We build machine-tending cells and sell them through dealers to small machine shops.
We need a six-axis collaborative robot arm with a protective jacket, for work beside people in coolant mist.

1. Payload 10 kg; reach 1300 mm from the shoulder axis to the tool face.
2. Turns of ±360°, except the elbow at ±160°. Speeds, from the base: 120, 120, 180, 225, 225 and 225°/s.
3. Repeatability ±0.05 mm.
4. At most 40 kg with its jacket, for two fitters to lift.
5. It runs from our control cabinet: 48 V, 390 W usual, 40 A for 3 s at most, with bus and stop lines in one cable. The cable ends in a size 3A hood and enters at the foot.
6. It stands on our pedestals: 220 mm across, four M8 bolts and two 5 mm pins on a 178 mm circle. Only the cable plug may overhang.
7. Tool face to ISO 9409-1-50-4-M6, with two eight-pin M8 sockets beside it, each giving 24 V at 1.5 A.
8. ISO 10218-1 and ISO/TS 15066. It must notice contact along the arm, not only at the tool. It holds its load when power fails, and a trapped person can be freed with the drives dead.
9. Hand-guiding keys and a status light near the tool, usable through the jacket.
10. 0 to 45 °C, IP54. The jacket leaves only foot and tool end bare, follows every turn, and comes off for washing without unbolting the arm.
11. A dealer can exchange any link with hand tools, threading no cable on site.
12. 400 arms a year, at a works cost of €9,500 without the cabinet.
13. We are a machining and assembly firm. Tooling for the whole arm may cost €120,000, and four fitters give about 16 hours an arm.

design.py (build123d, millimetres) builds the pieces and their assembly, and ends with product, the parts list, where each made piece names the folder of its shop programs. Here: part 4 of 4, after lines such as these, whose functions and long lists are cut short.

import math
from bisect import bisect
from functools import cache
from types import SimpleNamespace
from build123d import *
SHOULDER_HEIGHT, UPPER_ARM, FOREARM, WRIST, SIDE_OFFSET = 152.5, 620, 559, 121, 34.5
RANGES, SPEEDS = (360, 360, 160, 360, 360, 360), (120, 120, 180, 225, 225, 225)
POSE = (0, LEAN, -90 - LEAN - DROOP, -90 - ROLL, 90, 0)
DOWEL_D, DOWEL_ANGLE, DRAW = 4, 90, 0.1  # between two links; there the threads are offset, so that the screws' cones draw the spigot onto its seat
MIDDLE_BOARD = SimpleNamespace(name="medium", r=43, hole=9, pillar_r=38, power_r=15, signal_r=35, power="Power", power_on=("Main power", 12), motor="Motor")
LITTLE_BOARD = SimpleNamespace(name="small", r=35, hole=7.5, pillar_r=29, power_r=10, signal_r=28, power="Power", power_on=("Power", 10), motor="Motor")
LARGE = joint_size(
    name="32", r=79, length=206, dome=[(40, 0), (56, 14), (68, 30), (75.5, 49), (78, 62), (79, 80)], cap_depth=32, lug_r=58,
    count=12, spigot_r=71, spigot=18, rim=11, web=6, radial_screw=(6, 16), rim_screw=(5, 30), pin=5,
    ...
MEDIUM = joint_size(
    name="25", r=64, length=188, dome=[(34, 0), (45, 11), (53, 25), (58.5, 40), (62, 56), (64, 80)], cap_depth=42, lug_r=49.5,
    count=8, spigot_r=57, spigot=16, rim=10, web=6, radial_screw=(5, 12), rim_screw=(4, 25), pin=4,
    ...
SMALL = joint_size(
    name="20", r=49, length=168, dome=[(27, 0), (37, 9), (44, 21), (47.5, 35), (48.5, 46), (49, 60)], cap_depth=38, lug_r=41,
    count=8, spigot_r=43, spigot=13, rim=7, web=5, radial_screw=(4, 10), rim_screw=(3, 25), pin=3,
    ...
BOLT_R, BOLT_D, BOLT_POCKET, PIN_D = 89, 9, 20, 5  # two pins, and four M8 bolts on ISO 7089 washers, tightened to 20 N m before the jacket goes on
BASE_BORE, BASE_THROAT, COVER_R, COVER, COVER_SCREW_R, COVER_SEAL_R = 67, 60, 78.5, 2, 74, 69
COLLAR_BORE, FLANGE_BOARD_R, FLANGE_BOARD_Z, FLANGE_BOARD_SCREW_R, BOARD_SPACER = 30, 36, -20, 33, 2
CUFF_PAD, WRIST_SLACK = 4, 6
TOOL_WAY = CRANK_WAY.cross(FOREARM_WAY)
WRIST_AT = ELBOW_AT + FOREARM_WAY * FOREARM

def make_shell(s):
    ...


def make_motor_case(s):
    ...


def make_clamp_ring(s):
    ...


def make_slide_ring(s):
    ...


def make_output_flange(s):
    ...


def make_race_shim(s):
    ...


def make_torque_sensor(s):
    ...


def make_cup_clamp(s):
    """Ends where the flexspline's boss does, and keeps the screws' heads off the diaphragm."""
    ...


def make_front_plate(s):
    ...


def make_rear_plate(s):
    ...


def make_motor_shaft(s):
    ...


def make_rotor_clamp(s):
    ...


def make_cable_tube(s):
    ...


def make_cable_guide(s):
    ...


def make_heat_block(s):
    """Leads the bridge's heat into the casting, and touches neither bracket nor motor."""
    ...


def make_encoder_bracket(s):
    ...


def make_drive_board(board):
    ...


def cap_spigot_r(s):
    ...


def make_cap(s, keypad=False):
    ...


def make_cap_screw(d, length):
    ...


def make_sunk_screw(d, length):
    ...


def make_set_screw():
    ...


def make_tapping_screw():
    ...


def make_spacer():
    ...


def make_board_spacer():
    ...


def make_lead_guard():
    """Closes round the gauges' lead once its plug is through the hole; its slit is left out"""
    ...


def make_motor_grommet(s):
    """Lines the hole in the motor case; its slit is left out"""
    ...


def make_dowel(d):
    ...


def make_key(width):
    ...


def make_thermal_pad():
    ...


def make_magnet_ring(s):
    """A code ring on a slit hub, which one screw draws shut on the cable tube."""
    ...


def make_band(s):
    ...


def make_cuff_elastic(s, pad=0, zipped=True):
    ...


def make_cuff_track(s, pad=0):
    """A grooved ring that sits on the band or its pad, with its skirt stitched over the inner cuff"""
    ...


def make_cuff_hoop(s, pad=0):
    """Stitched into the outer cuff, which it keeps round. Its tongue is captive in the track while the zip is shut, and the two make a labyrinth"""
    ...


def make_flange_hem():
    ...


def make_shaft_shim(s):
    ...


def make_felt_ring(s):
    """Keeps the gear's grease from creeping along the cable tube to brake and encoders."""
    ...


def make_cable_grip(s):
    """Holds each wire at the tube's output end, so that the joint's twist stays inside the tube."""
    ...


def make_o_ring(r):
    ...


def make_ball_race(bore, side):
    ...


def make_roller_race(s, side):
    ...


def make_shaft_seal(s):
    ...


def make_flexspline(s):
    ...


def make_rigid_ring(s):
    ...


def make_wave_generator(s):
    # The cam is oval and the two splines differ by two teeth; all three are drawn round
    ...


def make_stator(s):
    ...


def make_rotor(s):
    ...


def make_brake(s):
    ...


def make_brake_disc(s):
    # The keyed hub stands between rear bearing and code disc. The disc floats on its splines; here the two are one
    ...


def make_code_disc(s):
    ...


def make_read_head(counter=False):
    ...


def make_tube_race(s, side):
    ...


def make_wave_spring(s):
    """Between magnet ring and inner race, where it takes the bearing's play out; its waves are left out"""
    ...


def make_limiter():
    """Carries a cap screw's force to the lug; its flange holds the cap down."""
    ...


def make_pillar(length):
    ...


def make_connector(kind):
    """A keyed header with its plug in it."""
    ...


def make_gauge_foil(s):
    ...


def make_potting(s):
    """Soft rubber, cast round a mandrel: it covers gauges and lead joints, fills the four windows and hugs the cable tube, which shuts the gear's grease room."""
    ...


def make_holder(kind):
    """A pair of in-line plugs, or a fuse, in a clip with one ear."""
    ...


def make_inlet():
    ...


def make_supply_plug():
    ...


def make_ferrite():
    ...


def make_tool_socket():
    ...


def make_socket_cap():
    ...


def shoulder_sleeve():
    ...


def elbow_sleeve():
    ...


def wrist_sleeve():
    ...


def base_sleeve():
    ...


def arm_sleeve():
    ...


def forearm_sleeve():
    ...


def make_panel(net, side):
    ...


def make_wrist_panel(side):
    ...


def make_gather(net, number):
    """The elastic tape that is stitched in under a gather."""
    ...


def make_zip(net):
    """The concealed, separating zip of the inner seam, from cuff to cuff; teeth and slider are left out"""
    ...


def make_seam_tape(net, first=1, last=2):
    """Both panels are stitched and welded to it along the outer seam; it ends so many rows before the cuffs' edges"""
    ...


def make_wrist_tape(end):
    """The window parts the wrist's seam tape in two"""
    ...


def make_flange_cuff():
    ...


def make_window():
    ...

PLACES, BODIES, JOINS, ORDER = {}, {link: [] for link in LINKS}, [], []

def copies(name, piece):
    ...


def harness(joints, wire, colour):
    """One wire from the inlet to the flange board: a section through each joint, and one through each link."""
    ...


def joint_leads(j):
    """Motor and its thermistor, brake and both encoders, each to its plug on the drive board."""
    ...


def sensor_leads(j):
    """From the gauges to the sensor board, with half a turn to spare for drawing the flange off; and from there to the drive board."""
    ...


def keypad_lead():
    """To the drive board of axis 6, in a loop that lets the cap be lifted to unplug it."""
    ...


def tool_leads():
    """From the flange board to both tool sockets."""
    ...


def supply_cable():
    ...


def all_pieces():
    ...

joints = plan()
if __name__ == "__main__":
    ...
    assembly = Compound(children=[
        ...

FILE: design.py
        *copies("Drive board medium", make_drive_board(MIDDLE_BOARD)),  # Drive board medium
        *copies("Drive board small", make_drive_board(LITTLE_BOARD)),  # Drive board small
        *copies("Heat block", make_heat_block(LARGE)),  # Heat block
        *copies("Heat block 25", make_heat_block(MEDIUM)),  # Heat block 25
        *copies("Thermal pad", make_thermal_pad()),  # Thermal pad
        *copies("Cap 32", make_cap(LARGE)),  # Cap 32
        *copies("Shell 32", make_shell(LARGE)),  # Shell 32
        *copies("Motor case 32", make_motor_case(LARGE)),  # Motor case 32
        *copies("Clamp ring 32", make_clamp_ring(LARGE)),  # Clamp ring 32
        *copies("Slide ring 32", make_slide_ring(LARGE)),  # Slide ring 32
        *copies("Output flange 32", make_output_flange(LARGE)),  # Output flange 32
        *copies("Torque sensor 32", make_torque_sensor(LARGE)),  # Torque sensor 32
        *copies("Front plate 32", make_front_plate(LARGE)),  # Front plate 32
        *copies("Rear plate 32", make_rear_plate(LARGE)),  # Rear plate 32
        *copies("Motor shaft 32", make_motor_shaft(LARGE)),  # Motor shaft 32
        *copies("Rotor clamp 32", make_rotor_clamp(LARGE)),  # Rotor clamp 32
        *copies("Cable tube 32", make_cable_tube(LARGE)),  # Cable tube 32
        *copies("Encoder bracket 32", make_encoder_bracket(LARGE)),  # Encoder bracket 32
        *copies("Flexspline 32", make_flexspline(LARGE)),  # Flexspline 32
        *copies("Rigid ring 32", make_rigid_ring(LARGE)),  # Rigid ring 32
        *copies("Wave generator 32", make_wave_generator(LARGE)),  # Wave generator 32
        *copies("Stator 32", make_stator(LARGE)),  # Stator 32
        *copies("Rotor 32", make_rotor(LARGE)),  # Rotor 32
        *copies("Brake 32", make_brake(LARGE)),  # Brake 32
        *copies("Brake disc 32", make_brake_disc(LARGE)),  # Brake disc 32
        *copies("Code disc 32", make_code_disc(LARGE)),  # Code disc 32
        *copies("Magnet ring 32", make_magnet_ring(LARGE)),  # Magnet ring 32
        *copies("Shaft seal 32", make_shaft_seal(LARGE)),  # Shaft seal 32
        *copies("Tube bearing 32 inner ring", make_tube_race(LARGE, -1)),  # Tube bearing 32 inner ring
        *copies("Tube bearing 32 outer ring", make_tube_race(LARGE, 1)),  # Tube bearing 32 outer ring
        *copies("Wave spring 32", make_wave_spring(LARGE)),  # Wave spring 32
        *copies("Gauge foil 32", make_gauge_foil(LARGE)),  # Gauge foil 32
        *copies("Gauge potting 32", make_potting(LARGE)),  # Gauge potting 32
        *copies("Band 32", make_band(LARGE)),  # Band 32
        *copies("Cuff elastic 32", make_cuff_elastic(LARGE)),  # Cuff elastic 32
        *copies("Shaft shim 32", make_shaft_shim(LARGE)),  # Shaft shim 32
        *copies("Race shim 32", make_race_shim(LARGE)),  # Race shim 32
        *copies("Cup clamp 32", make_cup_clamp(LARGE)),  # Cup clamp 32
        *copies("Cable guide 32", make_cable_guide(LARGE)),  # Cable guide 32
        *copies("Cuff track 32", make_cuff_track(LARGE)),  # Cuff track 32
        *copies("Cuff hoop 32", make_cuff_hoop(LARGE)),  # Cuff hoop 32
        *copies("Felt ring 32", make_felt_ring(LARGE)),  # Felt ring 32
        *copies("Cable grip 32", make_cable_grip(LARGE)),  # Cable grip 32
        *copies("Motor grommet 32", make_motor_grommet(LARGE)),  # Motor grommet 32
        *copies("O-ring 130", make_o_ring(cap_spigot_r(LARGE))),  # O-ring 130
        *copies("O-ring 146", make_o_ring(LARGE.shell_r)),  # O-ring 146
        *copies("Output bearing 32 inner ring", make_roller_race(LARGE, -1)),  # Output bearing 32 inner ring
        *copies("Output bearing 32 outer ring", make_roller_race(LARGE, 1)),  # Output bearing 32 outer ring
        *copies("Cap 25", make_cap(MEDIUM)),  # Cap 25
        *copies("Shell 25", make_shell(MEDIUM)),  # Shell 25
        *copies("Motor case 25", make_motor_case(MEDIUM)),  # Motor case 25
        *copies("Clamp ring 25", make_clamp_ring(MEDIUM)),  # Clamp ring 25
        *copies("Slide ring 25", make_slide_ring(MEDIUM)),  # Slide ring 25
        *copies("Output flange 25", make_output_flange(MEDIUM)),  # Output flange 25
        *copies("Torque sensor 25", make_torque_sensor(MEDIUM)),  # Torque sensor 25
        *copies("Front plate 25", make_front_plate(MEDIUM)),  # Front plate 25
        *copies("Rear plate 25", make_rear_plate(MEDIUM)),  # Rear plate 25
        *copies("Motor shaft 25", make_motor_shaft(MEDIUM)),  # Motor shaft 25
        *copies("Rotor clamp 25", make_rotor_clamp(MEDIUM)),  # Rotor clamp 25
        *copies("Cable tube 25", make_cable_tube(MEDIUM)),  # Cable tube 25
        *copies("Encoder bracket 25", make_encoder_bracket(MEDIUM)),  # Encoder bracket 25
        *copies("Flexspline 25", make_flexspline(MEDIUM)),  # Flexspline 25
        *copies("Rigid ring 25", make_rigid_ring(MEDIUM)),  # Rigid ring 25
        *copies("Wave generator 25", make_wave_generator(MEDIUM)),  # Wave generator 25
        *copies("Stator 25", make_stator(MEDIUM)),  # Stator 25
        *copies("Rotor 25", make_rotor(MEDIUM)),  # Rotor 25
        *copies("Brake 25", make_brake(MEDIUM)),  # Brake 25
        *copies("Brake disc 25", make_brake_disc(MEDIUM)),  # Brake disc 25
        *copies("Code disc 25", make_code_disc(MEDIUM)),  # Code disc 25
        *copies("Magnet ring 25", make_magnet_ring(MEDIUM)),  # Magnet ring 25
        *copies("Shaft seal 25", make_shaft_seal(MEDIUM)),  # Shaft seal 25
        *copies("Tube bearing 25 inner ring", make_tube_race(MEDIUM, -1)),  # Tube bearing 25 inner ring
        *copies("Tube bearing 25 outer ring", make_tube_race(MEDIUM, 1)),  # Tube bearing 25 outer ring
        *copies("Wave spring 25", make_wave_spring(MEDIUM)),  # Wave spring 25
        *copies("Gauge foil 25", make_gauge_foil(MEDIUM)),  # Gauge foil 25
        *copies("Gauge potting 25", make_potting(MEDIUM)),  # Gauge potting 25
        *copies("Band 25", make_band(MEDIUM)),  # Band 25
        *copies("Cuff elastic 25", make_cuff_elastic(MEDIUM)),  # Cuff elastic 25
        *copies("Shaft shim 25", make_shaft_shim(MEDIUM)),  # Shaft shim 25
        *copies("Race shim 25", make_race_shim(MEDIUM)),  # Race shim 25
        *copies("Cup clamp 25", make_cup_clamp(MEDIUM)),  # Cup clamp 25
        *copies("Cable guide 25", make_cable_guide(MEDIUM)),  # Cable guide 25
        *copies("Cuff track 25", make_cuff_track(MEDIUM)),  # Cuff track 25
        *copies("Cuff hoop 25", make_cuff_hoop(MEDIUM)),  # Cuff hoop 25
        *copies("Felt ring 25", make_felt_ring(MEDIUM)),  # Felt ring 25
        *copies("Cable grip 25", make_cable_grip(MEDIUM)),  # Cable grip 25
        *copies("Motor grommet 25", make_motor_grommet(MEDIUM)),  # Motor grommet 25
        *copies("O-ring 111", make_o_ring(cap_spigot_r(MEDIUM))),  # O-ring 111
        *copies("O-ring 116", make_o_ring(MEDIUM.shell_r)),  # O-ring 116
        *copies("Output bearing 25 inner ring", make_roller_race(MEDIUM, -1)),  # Output bearing 25 inner ring
        *copies("Output bearing 25 outer ring", make_roller_race(MEDIUM, 1)),  # Output bearing 25 outer ring
        *copies("Cap 20", make_cap(SMALL)),  # Cap 20
        *copies("Shell 20", make_shell(SMALL)),  # Shell 20
        *copies("Motor case 20", make_motor_case(SMALL)),  # Motor case 20
        *copies("Clamp ring 20", make_clamp_ring(SMALL)),  # Clamp ring 20
        *copies("Slide ring 20", make_slide_ring(SMALL)),  # Slide ring 20
        *copies("Output flange 20", make_output_flange(SMALL)),  # Output flange 20
        *copies("Torque sensor 20", make_torque_sensor(SMALL)),  # Torque sensor 20
        *copies("Front plate 20", make_front_plate(SMALL)),  # Front plate 20
        *copies("Rear plate 20", make_rear_plate(SMALL)),  # Rear plate 20
        *copies("Motor shaft 20", make_motor_shaft(SMALL)),  # Motor shaft 20
        *copies("Rotor clamp 20", make_rotor_clamp(SMALL)),  # Rotor clamp 20
        *copies("Cable tube 20", make_cable_tube(SMALL)),  # Cable tube 20
        *copies("Encoder bracket 20", make_encoder_bracket(SMALL)),  # Encoder bracket 20
        *copies("Flexspline 20", make_flexspline(SMALL)),  # Flexspline 20
        *copies("Rigid ring 20", make_rigid_ring(SMALL)),  # Rigid ring 20
        *copies("Wave generator 20", make_wave_generator(SMALL)),  # Wave generator 20
        *copies("Stator 20", make_stator(SMALL)),  # Stator 20
        *copies("Rotor 20", make_rotor(SMALL)),  # Rotor 20
        *copies("Brake 20", make_brake(SMALL)),  # Brake 20
        *copies("Brake disc 20", make_brake_disc(SMALL)),  # Brake disc 20
        *copies("Code disc 20", make_code_disc(SMALL)),  # Code disc 20
        *copies("Magnet ring 20", make_magnet_ring(SMALL)),  # Magnet ring 20
        *copies("Shaft seal 20", make_shaft_seal(SMALL)),  # Shaft seal 20
        *copies("Tube bearing 20 inner ring", make_tube_race(SMALL, -1)),  # Tube bearing 20 inner ring
        *copies("Tube bearing 20 outer ring", make_tube_race(SMALL, 1)),  # Tube bearing 20 outer ring
        *copies("Wave spring 20", make_wave_spring(SMALL)),  # Wave spring 20
        *copies("Gauge foil 20", make_gauge_foil(SMALL)),  # Gauge foil 20
        *copies("Gauge potting 20", make_potting(SMALL)),  # Gauge potting 20
        *copies("Band 20", make_band(SMALL)),  # Band 20
        *copies("Cuff elastic 20", make_cuff_elastic(SMALL, zipped=False)),  # Cuff elastic 20
        *copies("Shaft shim 20", make_shaft_shim(SMALL)),  # Shaft shim 20
        *copies("Race shim 20", make_race_shim(SMALL)),  # Race shim 20
        *copies("Cup clamp 20", make_cup_clamp(SMALL)),  # Cup clamp 20
        *copies("Cable guide 20", make_cable_guide(SMALL)),  # Cable guide 20
        *copies("Cuff track 20", make_cuff_track(SMALL)),  # Cuff track 20
        *copies("Cuff hoop 20", make_cuff_hoop(SMALL)),  # Cuff hoop 20
        *copies("Felt ring 20", make_felt_ring(SMALL)),  # Felt ring 20
        *copies("Cable grip 20", make_cable_grip(SMALL)),  # Cable grip 20
        *copies("Motor grommet 20", make_motor_grommet(SMALL)),  # Motor grommet 20
        *copies("O-ring 90", make_o_ring(cap_spigot_r(SMALL))),  # O-ring 90
        *copies("Output bearing 20 inner ring", make_roller_race(SMALL, -1)),  # Output bearing 20 inner ring
        *copies("Output bearing 20 outer ring", make_roller_race(SMALL, 1)),  # Output bearing 20 outer ring
        *copies("Bearing 6804 inner ring", make_ball_race(20, -1)),  # Bearing 6804 inner ring
        *copies("Bearing 6804 outer ring", make_ball_race(20, 1)),  # Bearing 6804 outer ring
        *copies("Bearing 6805 inner ring", make_ball_race(25, -1)),  # Bearing 6805 inner ring
        *copies("Bearing 6805 outer ring", make_ball_race(25, 1)),  # Bearing 6805 outer ring
        *copies("Bearing 6806 inner ring", make_ball_race(30, -1)),  # Bearing 6806 inner ring
        *copies("Bearing 6806 outer ring", make_ball_race(30, 1)),  # Bearing 6806 outer ring
        *copies("Bearing 6807 inner ring", make_ball_race(35, -1)),  # Bearing 6807 inner ring
        *copies("Bearing 6807 outer ring", make_ball_race(35, 1)),  # Bearing 6807 outer ring
        *copies("Bearing 6808 inner ring", make_ball_race(40, -1)),  # Bearing 6808 inner ring
        *copies("Bearing 6808 outer ring", make_ball_race(40, 1)),  # Bearing 6808 outer ring
        *copies("O-ring 138", make_o_ring(COVER_SEAL_R)),  # O-ring 138
        *copies("O-ring 60", make_o_ring(COLLAR_BORE)),  # O-ring 60
        *copies("Read head", make_read_head()),  # Read head
        *copies("Output read head", make_read_head(counter=True)),  # Output read head
        *copies("Inlet", make_inlet()),  # Inlet
        *copies("Supply plug", make_supply_plug()),  # Supply plug
        *copies("Ferrite", make_ferrite()),  # Ferrite
        *copies("Tool socket", make_tool_socket()),  # Tool socket
        *copies("Socket cap", make_socket_cap()),  # Socket cap
        *copies("Dowel", make_dowel(DOWEL_D)),  # Dowel
        *copies("Dowel 5", make_dowel(LARGE.pin)),  # Dowel 5
        *copies("Dowel 3", make_dowel(SMALL.pin)),  # Dowel 3
        *copies("Key 3", make_key(LARGE.key)),  # Key 3
        *copies("Key 2", make_key(SMALL.key)),  # Key 2
        *copies("Lead guard", make_lead_guard()),  # Lead guard
        *copies("Spacer", make_spacer()),  # Spacer
        *copies("Board spacer", make_board_spacer()),  # Board spacer
        *copies("Limiter", make_limiter()),  # Limiter
        *copies("Main fuse", make_holder("Fuse")),  # Main fuse
        *copies("Main power coupler", make_holder("Main power")),  # Main power coupler
        *copies("Power coupler", make_holder("Power")),  # Power coupler
        *copies("Bus coupler", make_holder("Bus")),  # Bus coupler
        *copies("Tapping screw", make_tapping_screw()),  # Tapping screw
        *copies("Main power connector", make_connector("Main power")),  # Main power connector
        *copies("Main motor connector", make_connector("Main motor")),  # Main motor connector
        *copies("Gauge connector", make_connector("Gauge")),  # Gauge connector
        *copies("Power connector", make_connector("Power")),  # Power connector
        *copies("Motor connector", make_connector("Motor")),  # Motor connector
        *copies("Signal connector", make_connector("Signal")),  # Signal connector
        *copies("Brake connector", make_connector("Brake")),  # Brake connector
        *copies("Encoder connector", make_connector("Encoder")),  # Encoder connector
        *copies("Torque connector", make_connector("Torque")),  # Torque connector
        *copies("Keypad connector", make_connector("Keypad")),  # Keypad connector
        *copies("Tool connector", make_connector("Tool")),  # Tool connector
        *copies("Sensor connector", make_connector("Sensor")),  # Sensor connector
        *copies("Pillar 27", make_pillar(27)),  # Pillar 27
        *copies("Pillar 22", make_pillar(22)),  # Pillar 22
        *copies("Pillar 12", make_pillar(12)),  # Pillar 12
        *copies("Set screw M3x4", make_set_screw()),  # Set screw M3x4
        *copies("Sealing screw M3x8", make_cap_screw(3, 8)),  # Sealing screw M3x8
        *copies("Screw M2x6", make_cap_screw(2, 6)),  # Screw M2x6
        *copies("Screw M3x6", make_cap_screw(3, 6)),  # Screw M3x6
        *copies("Screw M3x8", make_cap_screw(3, 8)),  # Screw M3x8
        *copies("Screw M3x10", make_cap_screw(3, 10)),  # Screw M3x10
        *copies("Screw M3x12", make_cap_screw(3, 12)),  # Screw M3x12
        *copies("Screw M3x14", make_cap_screw(3, 14)),  # Screw M3x14
        *copies("Screw M3x16", make_cap_screw(3, 16)),  # Screw M3x16
        *copies("Screw M3x20", make_cap_screw(3, 20)),  # Screw M3x20
        *copies("Screw M3x25", make_cap_screw(3, 25)),  # Screw M3x25
        *copies("Screw M3x30", make_cap_screw(3, 30)),  # Screw M3x30
        *copies("Screw M4x10", make_cap_screw(4, 10)),  # Screw M4x10
        *copies("Screw M4x12", make_cap_screw(4, 12)),  # Screw M4x12
        *copies("Screw M4x25", make_cap_screw(4, 25)),  # Screw M4x25
        *copies("Screw M4x30", make_cap_screw(4, 30)),  # Screw M4x30
        *copies("Screw M4x35", make_cap_screw(4, 35)),  # Screw M4x35
        *copies("Screw M5x12", make_cap_screw(5, 12)),  # Screw M5x12
        *copies("Screw M5x30", make_cap_screw(5, 30)),  # Screw M5x30
        *copies("Screw M5x35", make_cap_screw(5, 35)),  # Screw M5x35
        *copies("Screw M6x16", make_cap_screw(6, 16)),  # Screw M6x16
        *copies("Screw M8x20", make_cap_screw(8, 20)),  # Screw M8x20
        *copies("Sunk screw M3x8", make_sunk_screw(3, 8)),  # Sunk screw M3x8
        *copies("Sunk screw M4x10", make_sunk_screw(4, 10)),  # Sunk screw M4x10
        *copies("Sunk screw M5x12", make_sunk_screw(5, 12)),  # Sunk screw M5x12
        *copies("Sunk screw M6x16", make_sunk_screw(6, 16)),  # Sunk screw M6x16
        *copies("Base sleeve left", make_panel(base_sleeve(), 1)),  # Base sleeve left
        *copies("Base sleeve right", make_panel(base_sleeve(), -1)),  # Base sleeve right
        *copies("Shoulder sleeve left", make_panel(shoulder_sleeve(), 1)),  # Shoulder sleeve left
        *copies("Shoulder sleeve right", make_panel(shoulder_sleeve(), -1)),  # Shoulder sleeve right
        *copies("Arm sleeve left", make_panel(arm_sleeve(), 1)),  # Arm sleeve left
        *copies("Arm sleeve right", make_panel(arm_sleeve(), -1)),  # Arm sleeve right
        *copies("Elbow sleeve left", make_panel(elbow_sleeve(), 1)),  # Elbow sleeve left
        *copies("Elbow sleeve right", make_panel(elbow_sleeve(), -1)),  # Elbow sleeve right
        *copies("Forearm sleeve left", make_panel(forearm_sleeve(), 1)),  # Forearm sleeve left
        *copies("Forearm sleeve right", make_panel(forearm_sleeve(), -1)),  # Forearm sleeve right
        *copies("Wrist sleeve left", make_wrist_panel(1)),  # Wrist sleeve left
        *copies("Wrist sleeve right", make_wrist_panel(-1)),  # Wrist sleeve right
        *copies("Arm sleeve elastic 1", make_gather(arm_sleeve(), 1)),  # Arm sleeve elastic 1
        *copies("Arm sleeve elastic 2", make_gather(arm_sleeve(), 2)),  # Arm sleeve elastic 2
        *copies("Arm sleeve elastic 3", make_gather(arm_sleeve(), 3)),  # Arm sleeve elastic 3
        *copies("Forearm sleeve elastic 1", make_gather(forearm_sleeve(), 1)),  # Forearm sleeve elastic 1
        *copies("Forearm sleeve elastic 2", make_gather(forearm_sleeve(), 2)),  # Forearm sleeve elastic 2
        *copies("Padded cuff elastic", make_cuff_elastic(SMALL, CUFF_PAD)),  # Padded cuff elastic
        *copies("Padded cuff track", make_cuff_track(SMALL, CUFF_PAD)),  # Padded cuff track
        *copies("Padded cuff hoop", make_cuff_hoop(SMALL, CUFF_PAD)),  # Padded cuff hoop
        *copies("Base sleeve zip", make_zip(base_sleeve())),  # Base sleeve zip
        *copies("Shoulder sleeve zip", make_zip(shoulder_sleeve())),  # Shoulder sleeve zip
        *copies("Arm sleeve zip", make_zip(arm_sleeve())),  # Arm sleeve zip
        *copies("Elbow sleeve zip", make_zip(elbow_sleeve())),  # Elbow sleeve zip
        *copies("Forearm sleeve zip", make_zip(forearm_sleeve())),  # Forearm sleeve zip
        *copies("Wrist sleeve zip", make_zip(wrist_sleeve())),  # Wrist sleeve zip
        *copies("Base sleeve tape", make_seam_tape(base_sleeve(), 0, 4)),  # Base sleeve tape
        *copies("Shoulder sleeve tape", make_seam_tape(shoulder_sleeve())),  # Shoulder sleeve tape
        *copies("Arm sleeve tape", make_seam_tape(arm_sleeve(), 2)),  # Arm sleeve tape
        *copies("Elbow sleeve tape", make_seam_tape(elbow_sleeve())),  # Elbow sleeve tape
        *copies("Forearm sleeve tape", make_seam_tape(forearm_sleeve(), 2, 1)),  # Forearm sleeve tape
        *copies("Wrist sleeve tape", make_wrist_tape(0)),  # Wrist sleeve tape
        *copies("Wrist sleeve short tape", make_wrist_tape(-1)),  # Wrist sleeve short tape
        *copies("Flange cuff", make_flange_cuff()),  # Flange cuff
        *copies("Flange hem", make_flange_hem()),  # Flange hem
        *copies("Window", make_window()),  # Window
    ])

    def hinge(j, name, on_body, moves):
        return {"name": name, "type": "hinge", "on": on_body, "moves": moves, "at": tuple(j.frame.position), "axis": tuple(Plane(j.frame).z_dir)}

    def move(seconds, *angles):
        return {"move": {j.name: angle for j, angle in zip(joints, angles)}, "seconds": seconds}

    product = {
        "name": "Six-axis collaborative robot arm with protective jacket",
        "yearly": 400,
        "pieces": all_pieces(),
        "bodies": BODIES,
        "joins": JOINS,
        # No axis has a hard stop: the controller keeps the arm off itself, its plug and its table.
        "joints": [hinge(j, j.name, j.on, j.moves) | {"range": [-reach - angle, reach - angle]} for j, reach, angle in zip(joints, RANGES, POSE)]
                  + [hinge(j, j.rotor, j.housing, j.rotor) for j in joints],
        "couples": [{"follows": j.rotor, "drive": j.name, "ratio": j.size.ratio * (1 if j.moves == j.housing else -1), "between": [j.cam, j.cup], "unit": True} for j in joints],
        "drives": [{"joint": j.name, "by": [j.stator, j.magnets], "rated": j.size.rated, "peak": j.size.peak, "speed": j.speed, "brake": True} for j in joints],
        "tools": [{"on": "Tool flange-1", "at": tuple(WRIST_AT + TOOL_WAY * WRIST), "payload_kg": 10}],
        # 48 V, 8 A usual; the cabinet's supply gives 40 A at most, for 3 s, and its planner shares that out between the axes. By the supply cable and the inlet,
        #   then red and black wires from drive board to drive board. No plug, wire or board is rated under the fuse ahead of it: from the 30 A main fuse in the base
        #   to axis 3, XT60 and 4 mm2, fused at 30 A again on axes 1 and 2; from the 15 A fuse on axis 3 onward, XT30 and 1 mm2.
        #   The inlet's shell earths the base; breaker and braking shunt are in the cabinet. Each drive lowers its current when bridge or winding passes 85 C.
        # 12 V 1 A (gates), 5 V (encoders) and 3.3 V (logic, torque sensor): made on each drive board. 24 V for the tool, 1.5 A a socket: made on the flange board.
        # Bus, both stop channels and the brake release line: the green cable, from board to board. The stop button is on the cabinet's pendant: either
        #   channel cuts the brake coils at once and, 0.1 s later, when the brakes have closed, the gate drivers' supply. With the bridges so dead,
        #   the cabinet's hold-to-run button powers the release line, on which a chosen joint's brake opens to free a person.
        # In each joint: motor (30, 20 or 9 A peak) on the bridge, orange lead; its thermistor, brown; brake on its switch, white; both encoders, grey;
        #   both gauge bridges to the sensor board, yellow, and from there on two channels through the tube to the drive board, blue.
        # Keypad with status light: grey lead to the drive board of axis 6. Both tool sockets: grey leads to the flange board.
        # The harness parts at every joint face: at two couplers on the output flanges of axes 1 to 5, and at the flange board on axis 6. No plug passes a tube.
        "cables": [section for wire, colour in (("plus", "red"), ("minus", "black"), ("bus", "green")) for section in harness(joints, wire, colour)]
                  + [each for j in joints for each in joint_leads(j) + sensor_leads(j)] + tool_leads() + [keypad_lead(), supply_cable()],
        "order": ORDER,
        "show": [move(1.3, -30, -38, 28, -86, -15, 0), move(0.8, -30, -55, 25, -86, -35, -170), move(0.7, -30, -33, 33, -86, -5, -170),
                 move(1.8, 70, -38, 38, -86, -5, 195), move(0.8, 70, -62, 38, -86, -29, 195), move(1.3, 0, 0, 0, 0, 0, 0)],
        "stands": False,
        "mounted": ["Base-1"],
        "spec": {"grams": 34500, "volts": 48, "watts": 390, "ip": 54, "mates": [["Tool flange-1", "PCD 50"], ["Base-1", f"PCD {2 * BOLT_R}"]]},  # 34 kg, and an estimated 0.5 for the jacket
    }
